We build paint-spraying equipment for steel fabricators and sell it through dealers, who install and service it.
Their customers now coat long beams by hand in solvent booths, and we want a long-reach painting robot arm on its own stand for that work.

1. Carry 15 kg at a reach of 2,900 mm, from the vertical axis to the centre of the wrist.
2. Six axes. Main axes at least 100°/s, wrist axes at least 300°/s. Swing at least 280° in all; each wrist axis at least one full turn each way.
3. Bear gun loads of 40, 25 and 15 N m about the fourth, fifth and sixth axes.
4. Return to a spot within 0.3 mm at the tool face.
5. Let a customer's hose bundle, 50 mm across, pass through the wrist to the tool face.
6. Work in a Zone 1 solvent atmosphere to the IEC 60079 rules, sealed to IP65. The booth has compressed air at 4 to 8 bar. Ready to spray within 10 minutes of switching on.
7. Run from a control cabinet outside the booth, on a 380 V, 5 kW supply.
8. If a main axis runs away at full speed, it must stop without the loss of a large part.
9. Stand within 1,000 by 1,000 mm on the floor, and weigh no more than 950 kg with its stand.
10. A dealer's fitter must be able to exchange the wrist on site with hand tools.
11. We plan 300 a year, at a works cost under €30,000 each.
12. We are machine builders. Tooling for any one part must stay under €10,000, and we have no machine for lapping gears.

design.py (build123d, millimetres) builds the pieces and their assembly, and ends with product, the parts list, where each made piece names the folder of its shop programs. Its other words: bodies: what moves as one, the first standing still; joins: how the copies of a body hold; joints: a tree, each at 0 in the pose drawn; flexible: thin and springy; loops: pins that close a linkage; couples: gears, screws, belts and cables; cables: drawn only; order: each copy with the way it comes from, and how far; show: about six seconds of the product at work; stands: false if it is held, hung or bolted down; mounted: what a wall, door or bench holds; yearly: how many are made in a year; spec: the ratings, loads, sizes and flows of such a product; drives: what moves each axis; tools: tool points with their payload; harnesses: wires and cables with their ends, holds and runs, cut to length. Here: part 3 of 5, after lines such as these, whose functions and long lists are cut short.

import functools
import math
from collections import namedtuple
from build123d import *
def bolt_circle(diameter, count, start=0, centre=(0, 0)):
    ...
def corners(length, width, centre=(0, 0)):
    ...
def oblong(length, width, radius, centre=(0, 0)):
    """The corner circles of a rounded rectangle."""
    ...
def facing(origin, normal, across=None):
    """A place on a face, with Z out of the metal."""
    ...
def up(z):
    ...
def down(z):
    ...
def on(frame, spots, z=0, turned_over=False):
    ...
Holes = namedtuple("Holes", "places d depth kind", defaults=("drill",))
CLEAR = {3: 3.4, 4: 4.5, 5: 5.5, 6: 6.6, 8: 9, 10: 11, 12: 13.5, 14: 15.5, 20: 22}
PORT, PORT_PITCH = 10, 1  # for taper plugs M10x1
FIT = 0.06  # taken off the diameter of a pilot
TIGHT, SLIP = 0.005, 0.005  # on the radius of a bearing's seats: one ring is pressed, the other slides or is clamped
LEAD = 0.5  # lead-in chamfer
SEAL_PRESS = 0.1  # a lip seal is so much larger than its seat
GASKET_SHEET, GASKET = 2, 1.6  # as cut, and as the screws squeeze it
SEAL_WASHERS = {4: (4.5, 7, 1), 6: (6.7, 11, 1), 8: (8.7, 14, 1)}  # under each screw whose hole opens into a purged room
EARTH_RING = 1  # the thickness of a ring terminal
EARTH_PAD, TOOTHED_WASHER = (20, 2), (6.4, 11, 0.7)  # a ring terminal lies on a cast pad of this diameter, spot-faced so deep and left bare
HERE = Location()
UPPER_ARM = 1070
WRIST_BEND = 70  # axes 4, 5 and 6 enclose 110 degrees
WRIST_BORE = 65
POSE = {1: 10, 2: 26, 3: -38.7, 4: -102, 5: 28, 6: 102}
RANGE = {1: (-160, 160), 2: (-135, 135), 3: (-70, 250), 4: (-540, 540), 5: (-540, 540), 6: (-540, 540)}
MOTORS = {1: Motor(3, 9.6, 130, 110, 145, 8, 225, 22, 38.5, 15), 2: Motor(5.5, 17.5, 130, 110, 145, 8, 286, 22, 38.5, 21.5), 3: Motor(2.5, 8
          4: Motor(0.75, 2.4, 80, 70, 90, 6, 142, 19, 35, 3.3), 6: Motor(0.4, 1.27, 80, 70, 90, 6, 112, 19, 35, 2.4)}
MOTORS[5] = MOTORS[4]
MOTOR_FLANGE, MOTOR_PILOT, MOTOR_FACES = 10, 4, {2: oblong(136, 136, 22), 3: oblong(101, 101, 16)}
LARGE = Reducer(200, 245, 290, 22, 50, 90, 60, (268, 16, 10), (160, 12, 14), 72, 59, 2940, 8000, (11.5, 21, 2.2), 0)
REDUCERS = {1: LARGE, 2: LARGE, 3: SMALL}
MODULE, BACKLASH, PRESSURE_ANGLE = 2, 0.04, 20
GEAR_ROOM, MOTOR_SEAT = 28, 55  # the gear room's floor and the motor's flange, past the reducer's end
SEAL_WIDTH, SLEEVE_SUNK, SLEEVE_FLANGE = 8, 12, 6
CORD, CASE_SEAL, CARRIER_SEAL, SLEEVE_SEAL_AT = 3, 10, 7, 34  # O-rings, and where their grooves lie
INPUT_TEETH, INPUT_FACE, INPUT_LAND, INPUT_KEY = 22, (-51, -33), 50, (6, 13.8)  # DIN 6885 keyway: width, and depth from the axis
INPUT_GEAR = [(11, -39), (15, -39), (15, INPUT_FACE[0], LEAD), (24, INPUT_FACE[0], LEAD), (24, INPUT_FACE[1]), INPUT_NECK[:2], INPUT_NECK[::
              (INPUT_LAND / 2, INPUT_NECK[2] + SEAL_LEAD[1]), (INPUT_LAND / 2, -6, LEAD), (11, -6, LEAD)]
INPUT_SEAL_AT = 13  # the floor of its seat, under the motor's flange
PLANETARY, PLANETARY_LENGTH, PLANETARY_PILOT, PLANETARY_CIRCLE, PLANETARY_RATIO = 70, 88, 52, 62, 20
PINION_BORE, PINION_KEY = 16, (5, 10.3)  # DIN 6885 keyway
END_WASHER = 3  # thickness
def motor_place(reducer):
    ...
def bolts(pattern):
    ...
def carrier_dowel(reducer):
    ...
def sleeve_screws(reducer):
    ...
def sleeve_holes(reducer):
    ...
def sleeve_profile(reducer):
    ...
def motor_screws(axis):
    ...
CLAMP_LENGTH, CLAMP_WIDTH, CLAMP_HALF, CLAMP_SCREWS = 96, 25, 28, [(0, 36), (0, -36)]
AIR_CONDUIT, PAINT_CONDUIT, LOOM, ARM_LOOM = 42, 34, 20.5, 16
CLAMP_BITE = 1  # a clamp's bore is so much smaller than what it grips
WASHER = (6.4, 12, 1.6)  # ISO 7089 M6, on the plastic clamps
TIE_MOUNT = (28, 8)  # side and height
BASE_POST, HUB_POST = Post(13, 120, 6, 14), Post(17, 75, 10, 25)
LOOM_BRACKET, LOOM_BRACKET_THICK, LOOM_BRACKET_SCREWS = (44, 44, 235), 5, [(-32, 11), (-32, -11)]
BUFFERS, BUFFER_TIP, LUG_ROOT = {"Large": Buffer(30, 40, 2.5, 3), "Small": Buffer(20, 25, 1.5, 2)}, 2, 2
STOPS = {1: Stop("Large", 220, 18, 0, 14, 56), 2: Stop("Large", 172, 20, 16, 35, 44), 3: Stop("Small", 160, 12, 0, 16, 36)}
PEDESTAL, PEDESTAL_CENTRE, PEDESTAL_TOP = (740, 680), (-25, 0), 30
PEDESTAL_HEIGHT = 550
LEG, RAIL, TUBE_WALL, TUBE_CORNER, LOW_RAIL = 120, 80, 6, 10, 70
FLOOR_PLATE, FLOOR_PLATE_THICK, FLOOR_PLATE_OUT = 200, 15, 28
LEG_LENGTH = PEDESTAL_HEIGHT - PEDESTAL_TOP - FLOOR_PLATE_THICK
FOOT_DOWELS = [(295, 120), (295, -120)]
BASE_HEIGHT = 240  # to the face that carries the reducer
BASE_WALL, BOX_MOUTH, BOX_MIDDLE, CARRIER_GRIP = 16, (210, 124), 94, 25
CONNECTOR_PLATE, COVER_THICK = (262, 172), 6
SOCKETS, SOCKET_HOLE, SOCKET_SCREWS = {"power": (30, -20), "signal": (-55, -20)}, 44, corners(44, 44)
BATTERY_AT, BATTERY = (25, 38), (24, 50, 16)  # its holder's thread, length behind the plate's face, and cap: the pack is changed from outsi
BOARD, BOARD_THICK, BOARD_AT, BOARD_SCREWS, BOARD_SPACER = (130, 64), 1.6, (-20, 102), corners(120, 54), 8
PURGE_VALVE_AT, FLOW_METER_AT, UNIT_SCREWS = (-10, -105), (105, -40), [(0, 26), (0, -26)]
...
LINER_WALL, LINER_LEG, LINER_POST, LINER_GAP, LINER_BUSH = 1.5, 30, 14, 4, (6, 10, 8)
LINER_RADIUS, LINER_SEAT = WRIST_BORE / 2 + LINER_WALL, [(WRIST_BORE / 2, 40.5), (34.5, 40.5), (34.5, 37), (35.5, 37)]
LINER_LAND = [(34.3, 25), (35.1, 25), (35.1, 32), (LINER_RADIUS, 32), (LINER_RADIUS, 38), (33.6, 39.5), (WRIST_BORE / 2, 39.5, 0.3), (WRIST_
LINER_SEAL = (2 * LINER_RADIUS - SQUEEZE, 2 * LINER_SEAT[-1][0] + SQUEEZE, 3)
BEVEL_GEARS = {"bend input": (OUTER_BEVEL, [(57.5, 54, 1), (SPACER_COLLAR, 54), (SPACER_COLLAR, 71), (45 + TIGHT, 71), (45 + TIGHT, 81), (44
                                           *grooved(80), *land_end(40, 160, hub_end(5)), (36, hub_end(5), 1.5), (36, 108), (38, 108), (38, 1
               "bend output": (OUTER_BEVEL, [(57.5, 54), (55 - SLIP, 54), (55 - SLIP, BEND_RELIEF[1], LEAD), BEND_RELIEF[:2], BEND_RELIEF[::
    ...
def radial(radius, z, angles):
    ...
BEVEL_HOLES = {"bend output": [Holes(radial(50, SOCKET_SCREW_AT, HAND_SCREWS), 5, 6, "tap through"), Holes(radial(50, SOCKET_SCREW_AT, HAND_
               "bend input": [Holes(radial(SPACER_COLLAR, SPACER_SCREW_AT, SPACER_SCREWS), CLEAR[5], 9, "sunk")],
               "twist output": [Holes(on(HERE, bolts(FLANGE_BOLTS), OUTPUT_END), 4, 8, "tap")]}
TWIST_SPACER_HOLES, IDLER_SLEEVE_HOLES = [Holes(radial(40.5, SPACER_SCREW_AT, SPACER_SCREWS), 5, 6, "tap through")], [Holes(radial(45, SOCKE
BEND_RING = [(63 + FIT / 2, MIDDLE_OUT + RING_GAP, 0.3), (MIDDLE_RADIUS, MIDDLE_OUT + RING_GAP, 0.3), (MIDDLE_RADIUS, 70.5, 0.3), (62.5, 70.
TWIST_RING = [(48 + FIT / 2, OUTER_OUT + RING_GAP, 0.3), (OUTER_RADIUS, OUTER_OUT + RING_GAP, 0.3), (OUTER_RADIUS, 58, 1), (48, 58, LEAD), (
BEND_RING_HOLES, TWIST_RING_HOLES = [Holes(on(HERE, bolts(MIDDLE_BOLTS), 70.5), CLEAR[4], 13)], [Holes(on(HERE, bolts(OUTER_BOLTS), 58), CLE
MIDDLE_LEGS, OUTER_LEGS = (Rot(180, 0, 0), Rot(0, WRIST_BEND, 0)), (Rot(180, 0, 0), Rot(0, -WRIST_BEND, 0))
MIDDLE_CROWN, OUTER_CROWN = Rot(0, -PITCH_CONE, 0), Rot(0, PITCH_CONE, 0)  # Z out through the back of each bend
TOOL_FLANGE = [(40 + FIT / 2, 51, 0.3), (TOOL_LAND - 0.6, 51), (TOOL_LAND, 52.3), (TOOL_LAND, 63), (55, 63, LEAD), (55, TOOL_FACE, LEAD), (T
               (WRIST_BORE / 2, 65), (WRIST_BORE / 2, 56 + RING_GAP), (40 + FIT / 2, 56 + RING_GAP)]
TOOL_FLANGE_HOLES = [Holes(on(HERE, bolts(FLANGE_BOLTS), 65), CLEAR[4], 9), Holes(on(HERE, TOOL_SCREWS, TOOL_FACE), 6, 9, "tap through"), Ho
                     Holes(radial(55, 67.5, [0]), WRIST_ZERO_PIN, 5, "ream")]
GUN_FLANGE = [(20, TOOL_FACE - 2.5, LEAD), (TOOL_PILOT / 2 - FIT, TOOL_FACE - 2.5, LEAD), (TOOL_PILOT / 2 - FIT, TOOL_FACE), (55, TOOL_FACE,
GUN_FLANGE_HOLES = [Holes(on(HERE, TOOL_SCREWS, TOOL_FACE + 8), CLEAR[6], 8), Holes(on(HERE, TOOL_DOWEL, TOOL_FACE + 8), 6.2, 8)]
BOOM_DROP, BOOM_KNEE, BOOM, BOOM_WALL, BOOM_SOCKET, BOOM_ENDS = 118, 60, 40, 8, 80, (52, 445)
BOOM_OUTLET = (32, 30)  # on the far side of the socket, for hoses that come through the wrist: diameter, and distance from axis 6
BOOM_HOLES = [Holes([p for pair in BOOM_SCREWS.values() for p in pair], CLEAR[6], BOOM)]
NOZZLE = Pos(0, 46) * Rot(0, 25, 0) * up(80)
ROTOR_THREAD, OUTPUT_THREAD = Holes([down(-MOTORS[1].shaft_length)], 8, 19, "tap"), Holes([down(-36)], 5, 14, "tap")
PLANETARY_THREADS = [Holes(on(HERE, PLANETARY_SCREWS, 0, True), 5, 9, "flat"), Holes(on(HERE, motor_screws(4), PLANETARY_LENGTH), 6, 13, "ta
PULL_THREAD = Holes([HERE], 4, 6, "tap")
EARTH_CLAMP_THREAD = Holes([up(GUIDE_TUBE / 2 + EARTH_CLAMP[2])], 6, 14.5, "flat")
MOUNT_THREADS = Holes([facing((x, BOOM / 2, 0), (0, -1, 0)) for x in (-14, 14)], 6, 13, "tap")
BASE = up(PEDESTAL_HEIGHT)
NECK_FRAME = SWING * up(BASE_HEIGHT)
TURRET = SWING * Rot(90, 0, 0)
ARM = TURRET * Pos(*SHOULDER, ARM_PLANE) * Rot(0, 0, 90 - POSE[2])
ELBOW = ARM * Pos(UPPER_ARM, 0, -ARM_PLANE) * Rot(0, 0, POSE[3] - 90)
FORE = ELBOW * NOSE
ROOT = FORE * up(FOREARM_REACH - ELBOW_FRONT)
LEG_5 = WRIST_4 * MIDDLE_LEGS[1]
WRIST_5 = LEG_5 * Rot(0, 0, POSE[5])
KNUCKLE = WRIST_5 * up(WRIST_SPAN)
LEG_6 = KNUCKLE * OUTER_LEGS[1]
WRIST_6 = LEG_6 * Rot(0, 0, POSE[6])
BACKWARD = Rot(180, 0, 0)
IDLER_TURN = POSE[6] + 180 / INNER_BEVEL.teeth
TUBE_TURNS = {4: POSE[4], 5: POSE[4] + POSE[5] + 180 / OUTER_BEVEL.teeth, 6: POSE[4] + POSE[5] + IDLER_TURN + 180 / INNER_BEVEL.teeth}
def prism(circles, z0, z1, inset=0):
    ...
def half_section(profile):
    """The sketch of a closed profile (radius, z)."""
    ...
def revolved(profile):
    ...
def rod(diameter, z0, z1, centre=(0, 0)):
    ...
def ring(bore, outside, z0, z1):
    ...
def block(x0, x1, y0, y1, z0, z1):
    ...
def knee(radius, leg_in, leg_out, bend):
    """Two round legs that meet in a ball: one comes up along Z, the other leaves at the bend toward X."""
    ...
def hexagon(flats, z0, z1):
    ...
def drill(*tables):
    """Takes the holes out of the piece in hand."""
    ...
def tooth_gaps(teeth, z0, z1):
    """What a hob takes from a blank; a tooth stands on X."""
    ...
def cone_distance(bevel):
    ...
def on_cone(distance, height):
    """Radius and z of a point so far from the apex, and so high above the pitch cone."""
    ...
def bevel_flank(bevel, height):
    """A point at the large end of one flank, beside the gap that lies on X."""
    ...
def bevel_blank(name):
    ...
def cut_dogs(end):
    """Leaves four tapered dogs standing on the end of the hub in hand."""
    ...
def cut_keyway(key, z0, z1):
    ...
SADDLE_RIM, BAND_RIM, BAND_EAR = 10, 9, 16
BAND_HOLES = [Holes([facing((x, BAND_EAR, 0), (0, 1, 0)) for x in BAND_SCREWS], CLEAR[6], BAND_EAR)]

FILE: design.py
def make_band_clamp():
    """One half of the band round forearm and paint conduit."""
    with BuildPart() as half:
        with BuildSketch():
            Circle(FOREARM_RADIUS + BAND_RIM)
            with Locations((sum(BAND_SCREWS) / 2, 0)):
                Rectangle(BAND_SCREWS[1] - BAND_SCREWS[0] + 18, 2 * BAND_EAR)
            with Locations((BAND_RISE, 0)):
                Circle(PAINT_CONDUIT / 2 + BAND_RIM)
            fillet([v for v in vertices() if BAND_SCREWS[0] < v.X < BAND_SCREWS[1]], 3.5)
            Circle(FOREARM_RADIUS, mode=Mode.SUBTRACT)
            with Locations((BAND_RISE, 0)):
                Circle((PAINT_CONDUIT - CLAMP_BITE) / 2, mode=Mode.SUBTRACT)
            with Locations((0, BAND_GAP)):
                Rectangle(400, 200, align=(Align.CENTER, Align.MAX), mode=Mode.SUBTRACT)
        extrude(amount=CLAMP_WIDTH / 2, both=True)
        drill(*BAND_HOLES)
    return half.part


# ======== Turned pieces and gears

def turned(profile, holes=()):
    with BuildPart() as piece:
        revolve(half_section(profile))
        drill(*holes)
    return piece.part


def make_sleeve(reducer):
    return turned(sleeve_profile(reducer), sleeve_holes(reducer))


def make_wrist_bell():
    return turned(BELL, BELL_HOLES)


def make_bend_ring():
    return turned(BEND_RING, BEND_RING_HOLES)


def make_twist_ring():
    return turned(TWIST_RING, TWIST_RING_HOLES)


def make_tool_flange():
    return turned(TOOL_FLANGE, TOOL_FLANGE_HOLES)


def make_gun_flange():
    return turned(GUN_FLANGE, GUN_FLANGE_HOLES)


def far_end(profile):
    return max(point[1] for point in profile)


def make_roll_hub():
    with BuildPart() as hub:
        revolve(half_section(ROLL_HUB))
        cut_dogs(far_end(ROLL_HUB))
        drill(*ROLL_HUB_HOLES)
    return hub.part


def make_slotted_nut(profile):
    (width, depth), top = LOCK_NUT_SLOT, far_end(profile)
    with BuildPart() as nut:
        revolve(half_section(profile))
        with PolarLocations(0, 4):
            add(block(50, 70, -width / 2, width / 2, top - depth, top), mode=Mode.SUBTRACT)
    return nut.part


def make_spacer(name):
    return turned(bush_profile(*SPACERS[name]))


def make_steady_bush(axis):
    return turned(steady_profile(axis))


def guide_length():
    return ELBOW_FRONT + GUIDE_END - ELBOW_BACK.position.X + GASKET + COVER_THICK


def guide_profile():
    end, bore, land = guide_length(), GUIDE_TUBE / 2 - GUIDE_WALL, GUIDE_LAND[0] / 2
    return [(bore, 0), (GUIDE_TUBE / 2, 0), (GUIDE_TUBE / 2, end - GUIDE_LAND[1] - 1), (land, end - GUIDE_LAND[1]), (land, end - GUIDE_LEAD[1]), (land - GUIDE_LEAD[0], end), (bore, end)]


def make_guide_tube():
    return turned(guide_profile())


def make_hub_riser():
    return turned(HUB_RISER, HUB_RISER_HOLES)


def make_guide_bush():
    return turned(GUIDE_BUSH)


def make_twist_spacer():
    return turned(TWIST_SPACER, TWIST_SPACER_HOLES)


def make_idler_sleeve():
    return turned(IDLER_SLEEVE, IDLER_SLEEVE_HOLES)


def make_liner_land():
    return turned(LINER_LAND)


def make_pinion_support(axis):
    return turned(support_profile(axis), SUPPORT_HOLES)


def make_input_gear():
    with BuildPart() as gear:
        revolve(half_section(INPUT_GEAR))
        add(tooth_gaps(INPUT_TEETH, *INPUT_FACE), mode=Mode.SUBTRACT)
        cut_keyway(INPUT_KEY, INPUT_FACE[0], 0)
    return gear.part


def make_pinion(axis):
    end = far_end(pinion_profile(axis))
    with BuildPart() as pinion:
        revolve(half_section(pinion_profile(axis)))
        add(tooth_gaps(WRIST_DRIVES[axis][1], *pinion_face(axis)), mode=Mode.SUBTRACT)
        cut_keyway(PINION_KEY, 0, end)
        add(Rot(0, 0, SCISSOR_GAP) * block(0, PINION_NOSE, -SCISSOR_TANG / 2, SCISSOR_TANG / 2, end - SCISSOR_SPRING[2] - 0.5, end), mode=Mode.SUBTRACT)
    return pinion.part


def make_scissor_gear(axis):
    width = RING_FACE - PINION_FACE
    with BuildPart() as gear:
        revolve(half_section(scissor_profile(axis)))
        add(tooth_gaps(WRIST_DRIVES[axis][1], 0, width), mode=Mode.SUBTRACT)
        cut_keyway((SCISSOR_TANG, SCISSOR_NOTCH), 0, width)
    return gear.part


def make_ring_gear(axis):
    _, _, teeth, start = WRIST_DRIVES[axis]
    with BuildPart() as gear:
        revolve(half_section(RING_GEARS[axis]))
        add(tooth_gaps(teeth, start, start + RING_FACE), mode=Mode.SUBTRACT)
        cut_dogs(far_end(RING_GEARS[axis]))
    return gear.part


def make_drive_tube(axis):
    diameter, length = DRIVE_TUBES[axis][0], tube_length(axis)
    with BuildPart() as tube:
        with BuildSketch():
            Circle(diameter / 2)
            Circle(diameter / 2 - DRIVE_TUBE_WALL, mode=Mode.SUBTRACT)
        extrude(amount=length)
        with BuildSketch(Plane.XZ, Plane.YZ):
            with Locations(HERE, Pos(0, length) * Rot(0, 0, 180)):
                Polygon(*SLOT_FLANK, *((-x, y) for x, y in SLOT_FLANK[::-1]), align=None)
                with Locations((0, SLOT_DEPTH)):
                    Circle(SLOT_FLANK[-1][0])
        extrude(amount=diameter, both=True, mode=Mode.SUBTRACT)
    return tube.part


def bevel_gap(bevel, distance):
    """The section of a tooth gap, square to the pitch cone and so far from its apex."""
    sin, cos = on_cone(1, 0)
    left = [p * (distance / (p.X * sin + p.Z * cos)) for p in (bevel_flank(bevel, height) for height in BEVEL_HEIGHTS)]
    right = [Vector(p.X, -p.Y, p.Z) for p in left[::-1]]
    return Wire([Edge.make_spline(left), Edge.make_line(left[-1], right[0]), Edge.make_spline(right), Edge.make_line(right[-1], left[0])])


def make_bevel_gear(name):
    bevel, hub = BEVEL_GEARS[name]
    gap = Solid.make_loft([bevel_gap(bevel, cone_distance(bevel) + past) for past in (-bevel.face - 1, 6)], ruled=True)
    with BuildPart() as gear:
        revolve(half_section(bevel_blank(name)))
        with PolarLocations(0, bevel.teeth, 180 / bevel.teeth):
            add(gap, mode=Mode.SUBTRACT)
        if name.endswith("input"):
            cut_dogs(far_end(hub))
        drill(*BEVEL_HOLES.get(name, ()))
    return gear.part


def make_liner(housing_bore):
    """The bent tube that keeps hoses from the gears, with a post to the back of the bend."""
    with BuildPart() as liner:
        add(knee(LINER_RADIUS, LINER_LEG, LINER_LEG, WRIST_BEND))
        add(MIDDLE_CROWN * rod(LINER_POST, 0, housing_bore - LINER_GAP))
        add(knee(WRIST_BORE / 2, LINER_LEG + 1, LINER_LEG + 1, WRIST_BEND), mode=Mode.SUBTRACT)
        drill(Holes([MIDDLE_CROWN * up(housing_bore - LINER_GAP)], LINER_BUSH[1], LINER_BUSH[2] + 1, "flat"))
    return liner.part


# ======== Gun boom

def make_boom_knee(length, outlet=False):
    """Thick tube along Z, mitred at the origin."""
    with BuildPart() as tube:
        add(ring(BOOM, BOOM_KNEE, -BOOM_KNEE, length))
        split(bisect_by=Plane((0, 0, 0), z_dir=(-1, 0, 1)))
        if outlet:
            drill(Holes([facing((0, -BOOM_KNEE / 2, BOOM_OUTLET[1]), (0, -1, 0))], BOOM_OUTLET[0], BOOM_KNEE / 2, "flat"))
    return tube.part


def make_boom():
    with BuildPart() as boom:
        with BuildSketch(Plane.YZ.offset(BOOM_ENDS[0])):
            Circle(BOOM / 2)
            Circle(BOOM / 2 - BOOM_WALL, mode=Mode.SUBTRACT)
        extrude(amount=BOOM_ENDS[1] - BOOM_ENDS[0])
        drill(*BOOM_HOLES)
    return boom.part


def make_encoder_board():
    with BuildPart() as board:
        with BuildSketch():
            Rectangle(*BOARD)
            with Locations(*BOARD_SCREWS):
                Circle(1.6, mode=Mode.SUBTRACT)
        extrude(amount=BOARD_THICK)
    return board.part


# ======== Bought parts

HEADS = {3: (5.5, 2.5), 4: (7, 3), 5: (8.5, 4), 6: (10, 5), 8: (13, 6), 10: (16, 8), 12: (18, 10), 14: (21, 12), 20: (30, 17)}  # ISO 4762: head and key


def make_screw(d, length):
    head, key = HEADS[d]
    with BuildPart() as screw:
        revolve(half_section([(0, -length), (d / 2, -length, d / 10), (d / 2, 0), (head / 2, 0), (head / 2, d, d / 10), (0, d)]))
        add(hexagon(key, 0.45 * d, d), mode=Mode.SUBTRACT)
    return screw.part


def make_sunk_screw(length):
    """ISO 10642 M5."""
    with BuildPart() as screw:
        revolve(half_section([(0, -length), (2.5, -length, 0.5), (2.5, -3.1), (5.6, 0), (0, 0)]))
        add(hexagon(3, -2.2, 0), mode=Mode.SUBTRACT)
    return screw.part


def make_nut(d, flats, height):
    with BuildPart() as nut:
        add(hexagon(flats, 0, height))
        Hole(d / 2)
    return nut.part


def make_dowel(d, length):
    return turned([(0, 0), (d / 2, 0, LEAD), (d / 2, length, LEAD), (0, length)])


def make_pull_dowel(length):
    """ISO 8735, 6 across; its tapped end is at the origin."""
    return turned([(0, -length), (3 + TIGHT, -length, LEAD), (3 + TIGHT, 0, 0.3), (0, 0)], [PULL_THREAD])


def make_ring(inside, outside, width):
    return turned([(inside / 2, 0), (outside / 2, 0), (outside / 2, width), (inside / 2, width)])


def make_retaining_ring(shaft):
    inside, outside, width = RETAINERS[shaft]
    with BuildPart() as retainer:
        add(ring(inside, outside, 0, width))
        add(block(0, outside, -1, 1, 0, width), mode=Mode.SUBTRACT)
    return retainer.part


def o_rings(size):
    return {"sleeve": size.sleeve - 0.5, "case": size.case - 5.5, "face": size.carrier - 2 * CARRIER_SEAL - CORD}


def make_o_ring(inside, cord=CORD):
    with BuildPart() as seal:
        Torus((inside + cord) / 2, cord / 2)
    return seal.part


def make_lip_seal(shaft, outside, width):
    r, far = shaft / 2, (outside + SEAL_PRESS) / 2
    return turned([(r, 0.5), (r + 1.2, 0.5), (r + 2, width - 1.8), (far - 1.6, width - 1.8), (far - 1.6, 0), (far, 0), (far, width), (r + 0.8, width), (r, 2)])


def make_bearing_ring(name, inner):
    size = BEARINGS[name]
    r0, r1, w = size.bore / 2, size.outside / 2, size.width
    mid, gap, crown = (r0 + r1) / 2, 0.08 * (r1 - r0), 0.2 * (r1 - r0)
    if inner:
        return turned([(r0, 0, 0.2), (mid - gap, 0), (mid - gap, w / 4), (mid + crown, w / 4), (mid + crown, 3 * w / 4), (mid - gap, 3 * w / 4), (mid - gap, w), (r0, w, 0.2)])
    race = mid + crown + 0.02
    return turned([(mid + gap, 0), (r1, 0, 0.2), (r1, w, 0.2), (mid + gap, w), (mid + gap, 3 * w / 4 + 0.02), (race, 3 * w / 4 + 0.02), (race, w / 4 - 0.02), (mid + gap, w / 4 - 0.02)])


def make_reducer_case(size):
    r, far, flange = size.carrier / 2 + 0.5, size.case / 2 - FIT / 2, size.flange / 2
    groove = size.seat + CASE_SEAL
    return turned([(r, 7), (far, 7, 1), (far, size.flange_from), (flange, size.flange_from, 1), (flange, size.seat, LEAD), (far, size.seat), (far, groove - 2), (far - 2.4, groove - 2),
                   (far - 2.4, groove + 2), (far, groove + 2), (far, size.length, 1), (r, size.length), (r, size.length - 12), (r + 8, size.length - 12), (r + 8, 20), (r, 20)],
                  [Holes(on(HERE, bolts(size.case_bolts), size.seat), CLEAR[size.case_bolts[2]], size.seat - size.flange_from, "flat")])


def carrier_holes(size):
    return [Holes(on(HERE, bolts(size.carrier_bolts), 0, True), size.carrier_bolts[2], 26, "tap"), Holes(on(HERE, sleeve_screws(size), SLEEVE_SUNK, True), 5, 13, "tap")]


def make_reducer_carrier(size):
    r, way, groove = size.carrier / 2 - FIT / 2, size.sleeve / 2, size.carrier / 2 - CARRIER_SEAL
    collar, hub = size.carrier / 2 + 8.47, size.length - 30
    return turned([(way + 18, 0), (groove - 2, 0), (groove - 2, 2.4), (groove + 2, 2.4), (groove + 2, 0), (r, 0, LEAD), (r, 20.03), (collar, 20.03), (collar, size.length - 12.03), (r, size.length - 12.03),
                   (r, size.length), (way + 12, size.length), (way + 12, hub + 14), (way + 17, hub + 14), (way + 17, hub), (way + 0.2, hub), (way + 0.2, SLEEVE_SEAL_AT + 2),
                   (way + 2.4, SLEEVE_SEAL_AT + 2), (way + 2.4, SLEEVE_SEAL_AT - 2), (way + 0.2, SLEEVE_SEAL_AT - 2), (way + 0.2, SLEEVE_SUNK), (way + 18, SLEEVE_SUNK)],
                  [*carrier_holes(size), Holes(on(HERE, carrier_dowel(size), 0, True), 8.02, 11)])


def make_centre_gear(size):
    way, hub, tip = size.sleeve / 2, size.length - 30, MODULE * (size.teeth + 2) / 2
    z0, z1 = (size.length + MOTOR_SEAT + z for z in INPUT_FACE)
    with BuildPart() as gear:
        revolve(half_section([(way + 2, hub + 0.03), (way + 16.97, hub + 0.03), (way + 16.97, hub + 13.97), (way + 11.5, hub + 13.97), (way + 11.5, z0), (tip, z0), (tip, z1), (way + 2, z1)]))
        add(tooth_gaps(size.teeth, z0, z1), mode=Mode.SUBTRACT)
    return gear.part


def motor_sockets(axis):
    """The mouths of the power and encoder sockets."""
    size = MOTORS[axis]
    return {"power": facing((0.46 * size.frame + 8, 0, 0.72 * size.length), (1, 0, 0), (0, 1, 0)), "encoder": facing((0.34 * size.frame + 8, 0, 0.9 * size.length), (1, 0, 0), (0, 1, 0))}


def rotor_profile(size, play=0):
    drum, journal = 0.26 * size.frame + 15 * play, size.shaft / 2 + 4 + play
    return [(journal, 18 - play), (drum, 18 - play), (drum, 0.58 * size.length + play), (journal - 4, 0.58 * size.length + play), (journal - 4, 0.7 * size.length - play),
            (drum + 6, 0.7 * size.length - play), (drum + 6, 0.73 * size.length + play), (5 + play, 0.73 * size.length + play), (5 + play, 0.9 * size.length - play),
            (drum - 4, 0.9 * size.length - play), (drum - 4, 0.91 * size.length + play), (0, 0.91 * size.length + play)]


def make_motor(axis):
    """Flange, stator, brake and encoder cap."""
    size = MOTORS[axis]
    with BuildPart() as motor:
        with BuildSketch():
            Rectangle(size.frame, size.frame)
            Circle(size.circle / 2 + size.screw + 1, mode=Mode.INTERSECT)
        extrude(amount=0.62 * size.length)
        add([Rot(0, 0, a) * prism([(size.circle / 2, 0, size.screw + 1), (size.circle, 0, size.screw + 12)], MOTOR_FLANGE, size.length) for a in range(45, 360, 90)], mode=Mode.SUBTRACT)
        revolve(half_section([(0, -MOTOR_PILOT), (size.pilot / 2 - FIT / 2, -MOTOR_PILOT, LEAD), (size.pilot / 2 - FIT / 2, 1), (0.46 * size.frame, 1), (0.46 * size.frame, 0.83 * size.length, 3),
                              (0.34 * size.frame, 0.83 * size.length), (0.34 * size.frame, size.length, 3), (0, size.length)]))
        for mouth, across in zip(motor_sockets(axis).values(), (26, 20) if size.frame > 80 else (17, 14)):
            add(mouth * rod(across, -14, 0))
        revolve(half_section([(0, -10), (size.shaft / 2 + 4.03, -10), *rotor_profile(size, 0.03)]), mode=Mode.SUBTRACT)
        drill(Holes(on(HERE, motor_screws(axis), MOTOR_FLANGE), CLEAR[size.screw], MOTOR_FLANGE))
    return motor.part


def make_rotor(axis):
    """Shaft, magnets, brake disc and code disc."""
    size = MOTORS[axis]
    with BuildPart() as rotor:
        shoulder = -6 if axis in REDUCERS else -2
        revolve(half_section([(0, -size.shaft_length), (size.shaft / 2, -size.shaft_length, LEAD), (size.shaft / 2, shoulder), (size.shaft / 2 + 4, shoulder), *rotor_profile(size)]))
        add(block(0, size.shaft / 2 + 2.5, -INPUT_KEY[0] / 2, INPUT_KEY[0] / 2, 3 - size.shaft_length, -10))
        if axis in REDUCERS:
            drill(ROTOR_THREAD)
    return rotor.part


def make_planetary_case():
    with BuildPart() as case:
        revolve(half_section([(0, -5), (PLANETARY_PILOT / 2 - FIT / 2, -5, LEAD), (PLANETARY_PILOT / 2 - FIT / 2, 0), (PLANETARY / 2, 0, LEAD), (PLANETARY / 2, PLANETARY_LENGTH), (0, PLANETARY_LENGTH)]))
        with BuildSketch(Plane.XY.offset(PLANETARY_LENGTH)):
            Rectangle(MOTORS[4].frame, MOTORS[4].frame)
            Circle(52, mode=Mode.INTERSECT)
        extrude(amount=-20)
        revolve(half_section([(0, -5), (12.53, -5), (12.53, 9.97), (28, 9.97), (28, 45.03), (6.03, 45.03), (6.03, 49.97), (17.03, 49.97), (17.03, 78.03), (14.5, 78.03), (14.5, PLANETARY_LENGTH - 5),
                              (MOTORS[4].pilot / 2, PLANETARY_LENGTH - 5), (MOTORS[4].pilot / 2, PLANETARY_LENGTH), (0, PLANETARY_LENGTH)]), mode=Mode.SUBTRACT)
        drill(*PLANETARY_THREADS)
    return case.part


def make_planetary_output():
    with BuildPart() as shaft:
        revolve(half_section([(0, -36), (PINION_BORE / 2, -36, LEAD), (PINION_BORE / 2, -8), (12.5, -8), (12.5, 10), (27.5, 10), (27.5, 45), (6.2, 45), (6.2, 25), (0, 25)]))
        add(block(0, PINION_BORE / 2 + 2, -PINION_KEY[0] / 2, PINION_KEY[0] / 2, -33, -11))
        drill(OUTPUT_THREAD)
    return shaft.part


def make_planetary_sun():
    with BuildPart() as sun:
        revolve(half_section([(0, 26), (6, 26), (6, 50), (17, 50), (17, 78), (MOTORS[4].shaft / 2, 78), (MOTORS[4].shaft / 2, 52), (0, 52)]))
        cut_keyway((INPUT_KEY[0], 12.3), 52, 78)
    return sun.part


def make_buffer(size):
    r, plug, seat = size.d / 2, size.d / 2 - size.wall - 0.05, size.length - BUFFER_TIP
    return turned([(0, seat - size.floor), (plug, seat - size.floor, LEAD), (plug, seat), (r, seat), (r, size.length, 1), (0, size.length)])


def make_scissor_spring():
    """An open ring: one tang stands in the loose disc's notch, the other lies in the slot of the pinion's nose."""
    inside, outside, thick = SCISSOR_SPRING
    half = SCISSOR_TANG / 2 - SCISSOR_PLAY
    with BuildPart() as spring:
        add(Rot(0, 0, SCISSOR_GAP - 12) * Solid.revolve(half_section(bush_profile(inside, outside, thick, 0.1)), 384 - SCISSOR_GAP, Axis.Z))
        add([Rot(0, 0, SCISSOR_GAP) * block(inside / 2 - 3, inside / 2 + 1, -half, half, 0, thick), block(inside / 2 + 0.2, SCISSOR_NOTCH - 0.1, -half, half, -3, 1)])
    return spring.part


def make_wave_spring(axis):
    return make_ring(*WAVE_SPRINGS[axis][:2], WAVE_SPRINGS[axis][3])


def make_socket_plug():
    with BuildPart() as plug:
        add(rod(PORT, -8.5, -0.5))
        add(hexagon(5, -4.5, 0), mode=Mode.SUBTRACT)
    return plug.part


def make_port_plug():
    with BuildPart() as plug:
        add(rod(PORT, -8, 0.5))
        add(hexagon(17, 0.5, 5))
    return plug.part


def make_air_elbow():
    with BuildPart() as elbow:
        add([rod(PORT, -7, 2), hexagon(14, 2, 8), rod(13, 8, AIR_ELBOW_HEIGHT)])
        add(up(AIR_ELBOW_HEIGHT) * Rot(0, 90, 0) * revolved([(0, -9), (8, -9, 2), (8, 22, 1), (5, 22), (5, 8), (3.5, 8), (3.5, -4), (0, -4)]))
        add(rod(5, -7, AIR_ELBOW_HEIGHT), mode=Mode.SUBTRACT)
    return elbow.part


def make_silencer():
    with BuildPart() as silencer:
        add([prism(oblong(TIE_MOUNT[0], TIE_MOUNT[0], 3), 0, 2.5), rod(16, 2.5, 30), rod(12, 30, SILENCER_LENGTH)])
    return silencer.part


def make_boom_cap():
    return turned([(0, 0), (BOOM / 2 - 0.4, 0), (BOOM / 2 - 0.4, -15, LEAD), (BOOM / 2 + 2, -15), (BOOM / 2 + 2, 3, 1.5), (0, 3)])


def make_passage_cap():
    r, width = PASSAGE_CAP[0] / 2 + 0.15, PASSAGE_CAP[1]
    return turned([(0, 0), (r, 0), (r, width, LEAD), (r - 2, width), (r - 2, 2), (0, 2)])


def post_thread(size):
    return Holes([up(size.length)], 6, 14, "tap")


def make_post(size):
    with BuildPart() as post:
        add([hexagon(size.flats, 0, size.length), rod(size.stud, -size.stud_length, 0)])
        drill(post_thread(size))
    return post.part


def make_loom_conduit():
    return make_ring(FITTING_BORE, AIR_CONDUIT, UPPER_ARM - 2 * (HUB_BEND + 5))


def make_earth_clamp():
    """A band round the guide tube, which lies along X, and the block that draws it tight."""
    width, band, height = EARTH_CLAMP
    with BuildPart() as piece:
        add([Rot(0, 90, 0) * rod(GUIDE_TUBE + 2 * band, -width / 2, width / 2), prism(oblong(width - 2, width - 2, 2), 0, GUIDE_TUBE / 2 + height)])
        add(Rot(0, 90, 0) * rod(GUIDE_TUBE, -width, width), mode=Mode.SUBTRACT)
        drill(EARTH_CLAMP_THREAD)
    return piece.part

def make_relief_valve():
    d, seat, flats, height = RELIEF_VALVE
    with BuildPart() as valve:
        add([hexagon(flats, 0, 8), rod(d, -16, 0), revolved([(0, 8), (flats / 2 - 1, 8), (flats / 2 - 1, height, 2), (0, height)])])
        add([rod(seat, -16, height - 4), *(place * rod(12, -flats / 2, 0) for place in radial(flats / 2, 17, range(0, 360, 90)))], mode=Mode.SUBTRACT)
        add(rod(seat + 2, 4, 7))
    return valve.part


def make_conduit_tee():
    """It joins two lengths of the paint conduit, which lie along Z; the saddle's clamp grips its neck between two shoulders."""
    near, far = (TEE_BEHIND + side * CLAMP_WIDTH / 2 for side in (-1, 1))
    with BuildPart() as tee:
        add([rod(PAINT_CONDUIT + 6, -18, near), rod(PAINT_CONDUIT - CLAMP_BITE, near, far), rod(PAINT_CONDUIT + 6, far, far + 14), Rot(0, 90, 0) * rod(16, 0, 30)])
        add([rod(PAINT_CONDUIT, -18, near - 3), rod(PAINT_CONDUIT - 5, 0, far + 3), rod(PAINT_CONDUIT, far + 3, far + 14), Rot(0, 90, 0) * rod(10, 0, 30)], mode=Mode.SUBTRACT)
    return tee.part


def make_tie_mount():
    side, height = TIE_MOUNT
    with BuildPart() as mount:
        add([prism(oblong(side, side, 3), 0, 2.5), block(-7, 7, -5, 5, 2, height)])
        add(block(-3, 3, -6, 6, 2.5, height - 2), mode=Mode.SUBTRACT)
    return mount.part


def make_straight_fitting():
    return turned([(FITTING_BORE / 2, 0), (FITTING_FLANGE / 2, 0), (FITTING_FLANGE / 2, 5), (25, 5), (25, 18), (27, 18), (27, 36, 2), (AIR_CONDUIT / 2, 36), (AIR_CONDUIT / 2, 12), (FITTING_BORE / 2, 12)],
                  [Holes(on(HERE, FITTING_SCREWS, 5), CLEAR[4], 5)])


def fitting_mouth(bend, thick=5):
    return facing((bend, 0, bend + thick), (1, 0, 0))


def make_bent_fitting(flange, thick, bend, holes, gland=None):
    """It leaves the wall along Z and ends along X."""
    foot, centre = Plane((0, 0, thick), x_dir=(-1, 0, 0)), Axis((bend, 0, thick), (0, 1, 0))
    with BuildPart() as fitting:
        with BuildSketch(foot):
            Circle(23)
        revolve(axis=centre, revolution_arc=90)
        if gland:
            add(gland * rod(12, -28, 0))
        with BuildSketch(foot):
            Circle(FITTING_BORE / 2)
        revolve(axis=centre, revolution_arc=90, mode=Mode.SUBTRACT)
        if gland:
            add(gland * rod(2.8, -36, 0), mode=Mode.SUBTRACT)
        add(ring(FITTING_BORE, flange, 0, thick))
        add(fitting_mouth(bend, thick) * revolved([(FITTING_BORE / 2, 0), (27, 0, 2), (27, 30, 2), (AIR_CONDUIT / 2, 30), (AIR_CONDUIT / 2, 5), (FITTING_BORE / 2, 5)]))
        drill(*holes)
    return fitting.part


def make_elbow_fitting():
    return make_bent_fitting(FITTING_FLANGE, 5, FITTING_BEND, [Holes(on(HERE, FITTING_SCREWS, 5), CLEAR[4], 5)])


def make_hub_fitting(gland=None):
    holes = [Holes(on(HERE, spots, HUB_FLANGE_THICK), CLEAR[d], HUB_FLANGE_THICK) for spots, d in ((HUB_SCREWS, 6), (CLAMP_SCREWS, HUB_POST.stud))]
    return make_bent_fitting(HUB_FLANGE, HUB_FLANGE_THICK, HUB_BEND, holes, gland)


def make_battery_holder():
    d, length, cap = BATTERY
    return turned([(0, -length), (d / 2 - 2, -length, 1), (d / 2 - 2, -16), (d / 2, -16), (d / 2, 0), (d / 2 + 4, 0), (d / 2 + 4, 4), (d / 2 + 1, 4), (d / 2 + 1, cap, 1.5), (0, cap)])


def make_panel_socket(size=40):
    r = size / 2
    with BuildPart() as socket:
        add(prism(oblong(56, 56, 5), 0, 4))
        revolve(half_section([(0, -18), (SOCKET_HOLE / 2 - 1, -18), (SOCKET_HOLE / 2 - 1, 4), (r + 3, 4), (r + 3, 24), (r, 24), (r, 8), (r - 3, 8), (r - 3, 24), (0, 24)]))
        drill(Holes(on(HERE, SOCKET_SCREWS, 4), CLEAR[4], 4))
    return socket.part


def make_bulkhead_fitting(thread, flats, height, passage, floor=-18):
    with BuildPart() as fitting:
        add([hexagon(flats, 0, 6), rod(thread, -18, 0), rod(flats - 2, 6, height)])
        add(rod(passage, floor, height), mode=Mode.SUBTRACT)
    return fitting.part


def unit_ports(size):
    return {"socket": Pos(size[0] / 2 - 9, 0, size[2] + 9), "air": Pos(10 - size[0] / 2, 0, size[2] + 16)}


def make_footed_unit(size, coil=0):
    """A box with two screw lugs."""
    with BuildPart() as unit:
        add([prism(oblong(*size[:2], 4), 0, size[2]), prism(oblong(14, 2 * UNIT_SCREWS[0][1] + 12, 4), 0, 5)])
        add([mouth * rod(across, -17, 0) for mouth, across in zip(unit_ports(size).values(), (8, 17))])
        if coil:
            add([rod(30, size[2], size[2] + coil), *(outlet * rod(12, -15, 0) for outlet in PURGE_OUTLETS.values())])
        drill(Holes(on(HERE, UNIT_SCREWS, 5), CLEAR[4], 5))
    return unit.part


def boom_mount():
    """Adds the saddle by which a unit sits on the boom's near side."""
    add(block(-24, 24, 10, 36, -17, 17))
    add(Rot(0, 90, 0) * rod(BOOM, -100, 100), mode=Mode.SUBTRACT)
    drill(MOUNT_THREADS)


def make_paint_valve():
    with BuildPart() as valve:
        add(Rot(-90, 0, 0) * prism(oblong(76, 56, 6, (0, 8)), 24, 62))
        add([rod(26, -52, -30, (x, 43)) for x in (-18, 18)])
        boom_mount()
    return valve.part


def make_paint_regulator():
    with BuildPart() as regulator:
        add(Rot(-90, 0, 0) * revolved([(0, 24), (44, 24, 2), (44, 56, 2), (34, 56), (22, 72), (10, 72), (10, 82, 1), (0, 82)]))
        add([Rot(-90, 0, 0) * rod(7, 55, 60, at) for at in bolt_circle(78, 6)])
        boom_mount()
    return regulator.part


def make_spray_gun():
    with BuildPart() as gun:
        add(NOZZLE * prism(oblong(44, 44, 6), -92, -30))
        add(NOZZLE * revolved([(0, -122), (10, -122, 1), (10, -110), (19, -110, 2), (19, -30), (21, -30), (21, -14, 2), (14, -14), (12, -6), (0, -6)]))
        add([NOZZLE * rod(8, -14, 2, (0, y)) for y in (14, -14)])
        add(NOZZLE * rod(1.5, -30, 0), mode=Mode.SUBTRACT)
        boom_mount()
    return gun.part


# ======== Where each copy stands, what holds it, and how it goes in

PLACES, PLACE_OF, BODIES, JOINS, JOINTS, COUPLES = {}, {}, {"base": []}, [], [], []


def fit(piece, body, *places):
    """Notes copies of a piece on a body, and gives their names."""
    names = []
    for place in places:
        PLACES.setdefault(piece, []).append(place)
        names.append(f"{piece}-{len(PLACES[piece])}")
        PLACE_OF[names[-1]] = place
    BODIES.setdefault(body, []).extend(names)
    return names


def point(frame, *at):
    return [round(v, 9) for v in (frame * Pos(*at)).position]


def way(frame, x=0, y=0, z=0):
    return [round(v, 12) for v in (frame * Pos(x, y, z)).position - frame.position]


def put(names, travel, side=1, frame=None):
    """A step that brings copies in along their own Z, or that of a frame."""
    return {"put": names, "from": way(frame or PLACE_OF[names[0]], z=side), "travel": travel}


def group(name, steps, travel, side, frame):
    return [{"group": name, "steps": steps}, put(["@" + name], travel, side, frame)]


# Screws are class 12.9. They, the slotted nuts and the wrist's dowels go in with thread locker, and the faces between housings with liquid gasket; neither is drawn
def screws(d, length, body, places, travel=0):
    return put(fit(f"Screw M{d}x{length}", body, *places), travel or length + 20)


def screws_from_outside(d, length, body, places, frame, reach):
    """Screws under an overhang: each comes in sideways, toward the frame's axis."""
    axis = Axis(frame.position, way(frame, z=1))
    outward = lambda p: (p - axis.position - axis.direction * (p - axis.position).dot(axis.direction)).normalized() * reach
    return [{"put": [name], "path": [way(place, z=length + 5), way(HERE, *outward(place.position))]} for name, place in zip(fit(f"Screw M{d}x{length}", body, *places), places)]


def sealed_screws(d, length, body, places, travel=0):
    return put(fit(f"Sealing washer M{d}", body, *places), travel or 20), screws(d, length, body, [place * up(SEAL_WASHERS[d][2]) for place in places], travel)


def washered_screws(length, body, places, travel=0):
    return put(fit("Washer M6", body, *places), travel or 20), screws(6, length, body, [place * up(WASHER[2]) for place in places], travel)


def joined(names, others, how):
    JOINS.extend([a, b, how] for a in names for b in others)
    return names


def hinge(name, parent, body, frame, axis=None, side=1):
    JOINTS.append({"name": name, "type": "hinge", "on": parent, "moves": body, "at": point(frame), "axis": way(frame, z=side)})
    if axis:
        JOINTS[-1]["range"] = [round(end - POSE[axis], 1) for end in RANGE[axis]]
    if axis in WRIST_DRIVES:
        JOINTS[-1]["after"] = {f"axis {other}": 0 for other in RANGE if other != axis}  # the controller holds the other axes


def bearing(name, place, shaft_body, bore_body, shaft=(), housing=()):
    """The ring whose shaft or housing is given is pressed against its shoulder, with retaining compound."""
    return joined(fit(f"Bearing {name} inner", shaft_body, place), shaft, "press") + joined(fit(f"Bearing {name} outer", bore_body, place), housing, "press")


def plugs(body, places, kind="Grease plug"):
    return [put([name], 30) for name in fit(kind, body, *places)]


def dowels(body, casting, places, sunk, size="8x18"):
    return put(joined(fit(f"Dowel {size}", body, *(p * up(-sunk) for p in places)), casting, "press"), sunk + 20)


def buffer_steps(axis, body, places):
    kind, steps = STOPS[axis].buffer, []
    for place in places:
        tube = fit(f"{kind} crush tube", body, place)
        steps += [put(tube, 20), screws(6, 12, body, [place * up(BUFFERS[kind].floor)], 55), put(joined(fit(f"{kind} buffer", body, place), tube, "glue"), 20)]
    return steps


def earth_steps(body, place, travel):
    return put(fit("Toothed washer", body, place), travel), *washered_screws(16, body, [place * up(TOOTHED_WASHER[2] + EARTH_RING)], travel)


def bracket_steps(body, place):
    return put(fit("Loom bracket", body, place), 330), screws(6, 16, body, on(place, LOOM_BRACKET_SCREWS, LOOM_BRACKET_THICK), 330)


def bonding_screws(body, places):
    """Under the first of a cover's screws a toothed washer bites through the paint, and earths the cover."""
    return put(fit("Toothed washer", body, places[0]), 20), screws(6, 16, body, [places[0] * up(TOOTHED_WASHER[2]), *places[1:]])


def cover(gasket, plate, body, face, spots, thickness=COVER_THICK, length=16):
    heads = on(face, spots, GASKET + thickness)
    return [put(fit(gasket, body, face), 30), put(fit(plate, body, face * up(GASKET)), 30),
            *(sealed_screws(6, length, body, heads) if plate == "Blanking plate" else bonding_screws(body, heads))]


base, gear_case, turret = fit("Base", "base", BASE), fit("Gear case", "turret", NECK_FRAME), fit("Turret", "turret", TURRET)
upper_arm, elbow_housing, forearm = fit("Upper arm", "upper arm", ARM), fit("Elbow housing", "forearm", ELBOW), fit("Forearm", "forearm", FORE)
hinge("axis 1", "base", "turret", NECK_FRAME * up(LARGE.seat), 1)
hinge("axis 2", "turret", "upper arm", ARM * up(-LARGE.seat), 2, -1)
hinge("axis 3", "upper arm", "forearm", ELBOW * up(ELBOW_SEAT), 3)
hinge("axis 4", "forearm", "middle wrist", ROOT * up(-ROLL_BEARINGS[0]), 4)
hinge("axis 5", "middle wrist", "outer wrist", LEG_5 * up(MIDDLE_OUT), 5)
hinge("axis 6", "outer wrist", "tool", LEG_6 * up(OUTER_OUT), 6)


def pedestal_steps():
    centre, spots = Pos(*PEDESTAL_CENTRE), corners(PEDESTAL[0] - LEG, PEDESTAL[1] - LEG)
    plates = fit("Floor plate", "base", *(centre * Pos(*at) * Rot(0, 0, 90 * k) * Pos(FLOOR_PLATE_OUT, FLOOR_PLATE_OUT) for k, at in enumerate(spots)))
    legs = fit("Leg", "base", *(centre * Pos(*at, FLOOR_PLATE_THICK + LEG_LENGTH / 2) * Rot(0, 90, 0) for at in spots))
    top = joined(fit("Pedestal top", "base", BASE * up(-PEDESTAL_TOP)), legs, "weld")  # MAG welds
    steps = [{"put": plates}, put(legs, 30, 1, HERE)]
    for plate, leg in zip(plates, legs):
        joined([plate], [leg], "weld")
    for z in (LOW_RAIL, PEDESTAL_HEIGHT - PEDESTAL_TOP - RAIL / 2):
        for k in range(4):
            middle = [(a + b) / 2 for a, b in zip(spots[k], spots[k - 3])]
            rail = fit(("Long rail", "Short rail")[k % 2], "base", centre * Pos(*middle, z) * Rot(0, 0, 90 * k))
            steps.append({"put": joined(rail, [legs[k], legs[k - 3]], "weld"), "from": way(PLACE_OF[rail[0]], y=1), "travel": 200})
    return [*steps, put(top, 40), put(joined(fit("Dowel 12x50", "base", *on(BASE, FOOT_DOWELS, -25)), top, "press"), 40)]


def main_drive(axis, frame, hub, housing, body, other):
    """The steps that fit a cycloidal reducer, and those that fit its motor. The case rides on the body, the carrier on the other."""
    size, motor = REDUCERS[axis], MOTORS[axis]
    kind, seat = "Large" if size is LARGE else "Small", frame * motor_place(size)
    shaft = seat * Rot(0, 0, 180 + 180 / INPUT_TEETH - size.turn)
    carrier, centre = fit(f"{kind} reducer carrier", other, hub), fit(f"{kind} centre gear", f"centre gear {axis}", frame)
    gear = fit("Input gear", f"rotor {axis}", shaft)
    hinge(f"centre gear {axis}", body, f"centre gear {axis}", frame * up(size.length))
    hinge(f"rotor {axis}", body, f"rotor {axis}", seat)
    sense = 1 if axis == 1 else -1
    COUPLES.append({"follows": f"centre gear {axis}", "drive": f"axis {axis}", "ratio": sense * size.ratio, "between": centre + carrier, "unit": True})
    COUPLES.append({"follows": f"rotor {axis}", "drive": f"centre gear {axis}", "ratio": -size.teeth / INPUT_TEETH, "between": gear + centre})
    d = size.case_bolts[2]
    reducer = [put(joined(fit(f"Lip seal {size.sleeve}", body, frame * up(size.length + GEAR_ROOM)), housing, "press"), 100, -1),
               *group(f"reducer {axis}", [{"put": fit(f"{kind} reducer case", body, frame) + carrier + centre},
                                          put(fit(f"{kind} sleeve O ring", other, hub * up(SLEEVE_SEAL_AT)), 50, -1),
                                          put(fit(f"{kind} sleeve", other, hub), 140, -1),
                                          screws(5, 16, other, on(hub, sleeve_screws(size), SLEEVE_FLANGE, True)),
                                          put(fit(f"{kind} case O ring", body, frame * up(size.seat + CASE_SEAL)), 90),
                                          put(fit(f"{kind} face O ring", other, hub * up(1.2)), 20, -1)], 110, -1, frame),
               screws(d, 45 if size is LARGE else 40, body, on(frame, bolts(size.case_bolts), size.flange_from, True))]
    drive = [put(joined(fit(f"Lip seal {INPUT_LAND}", body, seat * up(-INPUT_SEAL_AT)), housing, "press"), 330),
             {"group": f"motor {axis}", "steps": [{"put": fit(f"Motor {axis}", body, motor_frame(axis)) + fit(f"Rotor {axis}", f"rotor {axis}", shaft)}, put(gear, 50, -1),
                                                  put(fit("End washer 30", f"rotor {axis}", shaft * down(-39)), 30), *sealed_screws(8, 20, f"rotor {axis}", [shaft * down(-39 - END_WASHER)])]},
             {"put": [f"@motor {axis}"], "path": [way(frame, z=60), way(frame, -15), way(frame, z=300)]},
             screws(motor.screw, 25, body, on(seat, motor_screws(axis), MOTOR_FLANGE), 330)]
    return reducer, drive


DRIVE_FRAMES = {1: NECK_FRAME * DRIVE_1, 2: TURRET * DRIVE_2, 3: ELBOW * DRIVE_3}
HUB_FRAMES = {1: BASE * up(BASE_HEIGHT), 2: ARM * HUBS[2], 3: ARM * HUBS[3]}
MOTOR_TURNS = {1: -90, 2: 0, 3: -90, 4: 90, 5: -90, 6: -90}  # so that the sockets face free room


def motor_frame(axis):
    seat = DRIVE_FRAMES[axis] * motor_place(REDUCERS[axis]) if axis in REDUCERS else FORE * PLANETARY_PLACES[axis] * up(PLANETARY_LENGTH)
    return seat * Rot(0, 0, MOTOR_TURNS[axis])


def carrier_screws(axis, body, travel):
    pattern = REDUCERS[axis].carrier_bolts
    return screws(pattern[2], 45, body, on(HUB_FRAMES[axis], bolts(pattern), -CARRIER_GRIP, True), travel)


reducer_1, motor_1 = main_drive(1, DRIVE_FRAMES[1], HUB_FRAMES[1], gear_case, "turret", "base")
reducer_2, motor_2 = main_drive(2, DRIVE_FRAMES[2], HUB_FRAMES[2], turret, "turret", "upper arm")
reducer_3, motor_3 = main_drive(3, DRIVE_FRAMES[3], HUB_FRAMES[3], elbow_housing, "forearm", "upper arm")

# The wrist's gear train. Through the dogs, tube 5 turns by axes 4 + 5 and tube 6 by axes 4 + 5 + 6.
TUBE_BODIES = {4: "middle wrist", 5: "tube 5", 6: "tube 6"}
ring_gears = {k: fit(f"Ring gear {k}", body, FORE * Rot(0, 0, TUBE_TURNS[k])) for k, body in TUBE_BODIES.items()}
bend_input, bend_output = fit("Bend input bevel", "bend input", ROOT * Rot(0, 0, TUBE_TURNS[5]) * BACKWARD), fit("Bend output bevel", "outer wrist", WRIST_5)
twist_input, twist_output = fit("Twist input bevel", "twist input", ROOT * Rot(0, 0, TUBE_TURNS[6]) * BACKWARD), fit("Twist output bevel", "tool", WRIST_6)
first_idler = fit("First idler bevel", "idler", WRIST_5 * Rot(0, 0, IDLER_TURN))
second_idler = joined(fit("Second idler bevel", "idler", KNUCKLE * Rot(0, 0, IDLER_TURN) * BACKWARD), first_idler, "press")
hinge("bend input", "middle wrist", "bend input", ROOT * up(-MIDDLE_IN))
hinge("twist input", "bend input", "twist input", ROOT * up(-50))
hinge("idler", "outer wrist", "idler", LEG_5 * up(50))
for k in (5, 6):
    hinge(f"tube {k}", "forearm", f"tube {k}", FORE * up(WRIST_DRIVES[k][3]))
COUPLES += [{"follows": "bend input", "drive": "axis 5", "ratio": 1, "between": bend_input + bend_output},
            {"follows": "idler", "drive": "axis 6", "ratio": 1, "between": second_idler + twist_output},
            {"follows": "twist input", "drive": "idler", "ratio": 1, "between": twist_input + first_idler}]
LOOPS = [{"between": [f"tube {k}", bevel], "at": point(ROOT * Rot(0, 0, TUBE_TURNS[k]), DRIVE_TUBES[k][0] / 2 - 1, 0, -DRIVE_TUBES[k][1] - DOG_HEIGHT / 2), "axis": way(ROOT, z=1)}
         for k, bevel in ((5, "bend input"), (6, "twist input"))]


def wrist_drive(axis):
    """The steps that fit a motor with its planetary reducer, and those that fit its pinion."""
    bearing_angle, teeth, ring_teeth, _ = WRIST_DRIVES[axis]
    seat, kind = FORE * PLANETARY_PLACES[axis], "Twist" if axis == 6 else "Wrist"
    spread = math.degrees(2 * BACKLASH / (MODULE * teeth))  # pinion and disc lie on opposite flanks
    shaft = seat * BACKWARD * Rot(0, 0, 180 + 180 / teeth - (TUBE_TURNS[axis] - bearing_angle) * ring_teeth / teeth - spread)
    slow, fast, end = f"pinion {axis}", f"rotor {axis}", far_end(pinion_profile(axis))
    disc = shaft * up(pinion_face(axis)[1] + SCISSOR_PLAY)
    pinion, output, sun = fit(f"Pinion {axis}", slow, shaft), fit("Planetary output", slow, shaft * BACKWARD), fit("Planetary sun", fast, seat)
    hinge(slow, "forearm", slow, shaft)
    hinge(fast, "forearm", fast, shaft * up(-PLANETARY_LENGTH))
    COUPLES.append({"follows": slow, "drive": "axis 4" if axis == 4 else f"tube {axis}", "ratio": -ring_teeth / teeth, "between": pinion + ring_gears[axis]})
    COUPLES.append({"follows": fast, "drive": slow, "ratio": PLANETARY_RATIO, "between": sun + output, "unit": True})
    motor = fit(f"{kind} motor", "forearm", motor_frame(axis)) + fit(f"{kind} rotor", fast, seat * up(PLANETARY_LENGTH))
    aside = {4: (-50, -60), 5: (-50, 0), 6: (20, 0)}[axis]
    drive = [{"group": f"drive {axis}", "steps": [{"put": fit("Planetary case", "forearm", seat) + output + sun}, put(motor, 60),
                                                  screws(6, 20, "forearm", on(seat, motor_screws(axis), PLANETARY_LENGTH + MOTOR_FLANGE), 160)]},
             {"put": [f"@drive {axis}"], "path": [way(ELBOW, -80), way(ELBOW, 0, *aside), way(ELBOW, z=-260)]}]
    grip = BULKHEAD[1] - BULKHEAD[0]
    if axis != 6:
        support, grip = fit(f"Pinion support {axis}", "forearm", seat * BACKWARD), grip + SUPPORT_FLANGE
        needle = joined(fit("Needle bearing", "forearm", seat * BACKWARD * up(far_end(support_profile(axis)) - NEEDLE.width)), support, "press")
        drive += group(f"support {axis}", [{"put": support}, put(needle, 30)], 100, -1, seat)
    drive.append(screws(5, grip + 6, "forearm", on(seat, PLANETARY_SCREWS, -grip, True), 110))
    return drive, [put(pinion, 100), put(fit(f"Scissor gear {axis}", slow, disc * Rot(0, 0, 2 * spread)), 70),
                   put(fit("Scissor spring", slow, disc * up(RING_FACE - PINION_FACE + SCISSOR_PLAY)), 70),
                   put(fit("End washer 32", slow, shaft * up(end)), 70), screws(5, {4: 50, 5: 35, 6: 16}[axis], slow, [shaft * up(end + END_WASHER)], 90)]


def ring_gear_steps(axis):
    """A wave spring, and the gear that it pushes toward the wrist."""
    start, height = WAVE_SPRINGS[axis][2:4]
    seat, inside = FORE * up(start + height), TUBE_BODIES[min(axis + 1, 6)]
    spring = put(fit(f"Wave spring {axis}", inside, FORE * up(start)), 110)
    if axis == 6:
        return [spring, put(ring_gears[axis], 100)]
    name = {4: "8005", 5: "7005"}[axis]
    seal = joined(fit(f"Shaft seal {BEARINGS[name].bore}", TUBE_BODIES[axis], seat * up(BEARINGS[name].width + SEAL_GAP)), ring_gears[axis], "press")
    rings = bearing(name, seat, inside, TUBE_BODIES[axis], housing=ring_gears[axis])
    return [spring, *group(f"ring gear {axis}", [{"put": ring_gears[axis]}, put(seal, 30, -1), put(rings, 30, -1)], 100, 1, FORE)]


def elbow_steps():
    drives, back, stop = {axis: wrist_drive(axis) for axis in WRIST_DRIVES}, ELBOW * ELBOW_BACK, ELBOW * STOP_3_PLACE
    plate, mouth = fit("Back cover", "forearm", back * up(GASKET)), back * down(GASKET + COVER_THICK)
    tube = joined(fit("Guide tube", "forearm", mouth), plate, "weld")  # a gas-tight TIG weld, on a mandrel that holds the tube square
    bush = [{"put": joined(fit("Guide bush", "forearm", FORE), elbow_housing, "glue")}, {"put": fit("Purge seal", "forearm", FORE * up(GUIDE_SEAL_AT)), "from": way(FORE, z=-1), "travel": 40}]  # set in retaining compound
    guide = [{"put": plate}, put(tube, 20), put(joined(fit("Passage cap", "forearm", mouth), tube, "press"), 20, -1)]
    return [{"put": elbow_housing}, *reducer_3,
            *group("guide bush", bush, 140, 1, FORE),
            put(bearing("6815", FORE * up(BULKHEAD[1] - BEARINGS["6815"].width), "tube 6", "forearm", housing=elbow_housing), 100),
            *(step for drive, _ in drives.values() for step in drive), *motor_3, *bracket_steps("forearm", BRACKETS["elbow"]),
            *(step for axis in (6, 5, 4) for step in ring_gear_steps(axis) + drives[axis][1]),
            put(fit("Back gasket", "forearm", back), 30), *group("guide tube", guide, 420, 1, back), *sealed_screws(6, 20, "forearm", on(back, BACK_SCREWS, GASKET + COVER_THICK)),
            put(joined(fit("Earth clamp", "forearm", ELBOW * EARTH_CLAMP_AT), tube, "clamp"), 200),
            dowels("forearm", elbow_housing, on(FORE, FOREARM_DOWEL), 9), *plugs("forearm", [ELBOW * p for p in on(HERE, ELBOW_PORTS, ELBOW_HALF) + ELBOW_GREASE + GEAR_PORTS]),
            dowels("forearm", elbow_housing, on(stop, STOP_3_DOWEL), 29, "12x50"), put(fit("Elbow stop", "forearm", stop), 60), screws(8, 40, "forearm", on(stop, STOP_3_SCREWS, STOP_3[1])),
            put(fit("Straight fitting", "forearm", ELBOW * ELBOW_INLET), 100), screws(4, 12, "forearm", on(ELBOW * ELBOW_INLET, FITTING_SCREWS, 5), 100)]


def forearm_steps():
    seat = FORE * up(STEADY_AT)
    steps = [*group("forearm", [{"put": forearm}, put(bearing("6820", FORE * up(-ROOT_SPIGOT), "middle wrist", "forearm", housing=forearm), 30, -1),
                                put(joined(fit("Steady bush 4", "forearm", seat), forearm, "glue"), 60)], 60, 1, FORE),
             screws(10, 35, "forearm", on(FORE, FOREARM_BOLTS, FOREARM_FLANGE), 200)]
    for axis, body in TUBE_BODIES.items():
        # Retaining compound in its slots keeps each tube on its ring gear when the wrist is drawn off
        tube = joined(fit(f"Drive tube {axis}", body, FORE * Rot(0, 0, TUBE_TURNS[axis]) * up(TUBE_START)), ring_gears[axis], "glue")
        if axis == 4:
            steps.append(put(tube, 1200))
        else:
            steps += group(f"tube {axis}", [{"put": tube}, put(joined(fit(f"Steady bush {axis}", body, seat), tube, "glue"), 150)], 1200, 1, FORE)
    return steps


def liner_steps(name, body, frame, housing, housing_bore, housing_radius):
    liner, crown = fit(name, body, frame), frame * MIDDLE_CROWN
    lands = joined(fit("Liner land", body, *(frame * leg for leg in MIDDLE_LEGS)), liner, "glue")
    bush = joined(fit("Liner bush", body, crown * up(housing_bore - LINER_GAP - LINER_BUSH[2])), liner, "glue")
    return [{"group": name, "steps": [{"put": liner}, *(put([land], 20) for land in lands), put(bush, 20)]},
            {"put": ["@" + name], "path": [way(frame, -6.5, 0, -22), way(frame, z=-120)]}, put(joined(fit("Pull dowel 6x20", body, crown * up(housing_radius - 0.3)), housing, "press"), 30)]


def liner_seal(gear, body):
    return put(joined(fit("Liner seal", body, PLACE_OF[gear[0]] * up(LINER_SEAT[-1][1] - LINER_SEAL[2])), gear, "press"), 20, -1)


def shim(name, body, place):
    return put(fit(name, body, place), 130)


def retainer_steps(shaft, name, gear, body, frame):
    return shim(name, body, frame * up(RETAINER_AT[shaft] - SHIM)), put(joined(fit(f"Retaining ring {shaft}", body, frame * up(RETAINER_AT[shaft])), gear, "snap"), 60)


def bevel_bearing(name, z, gear, body, around):
    return put(bearing(name, PLACE_OF[gear[0]] * up(z), body, around, shaft=gear), 130)
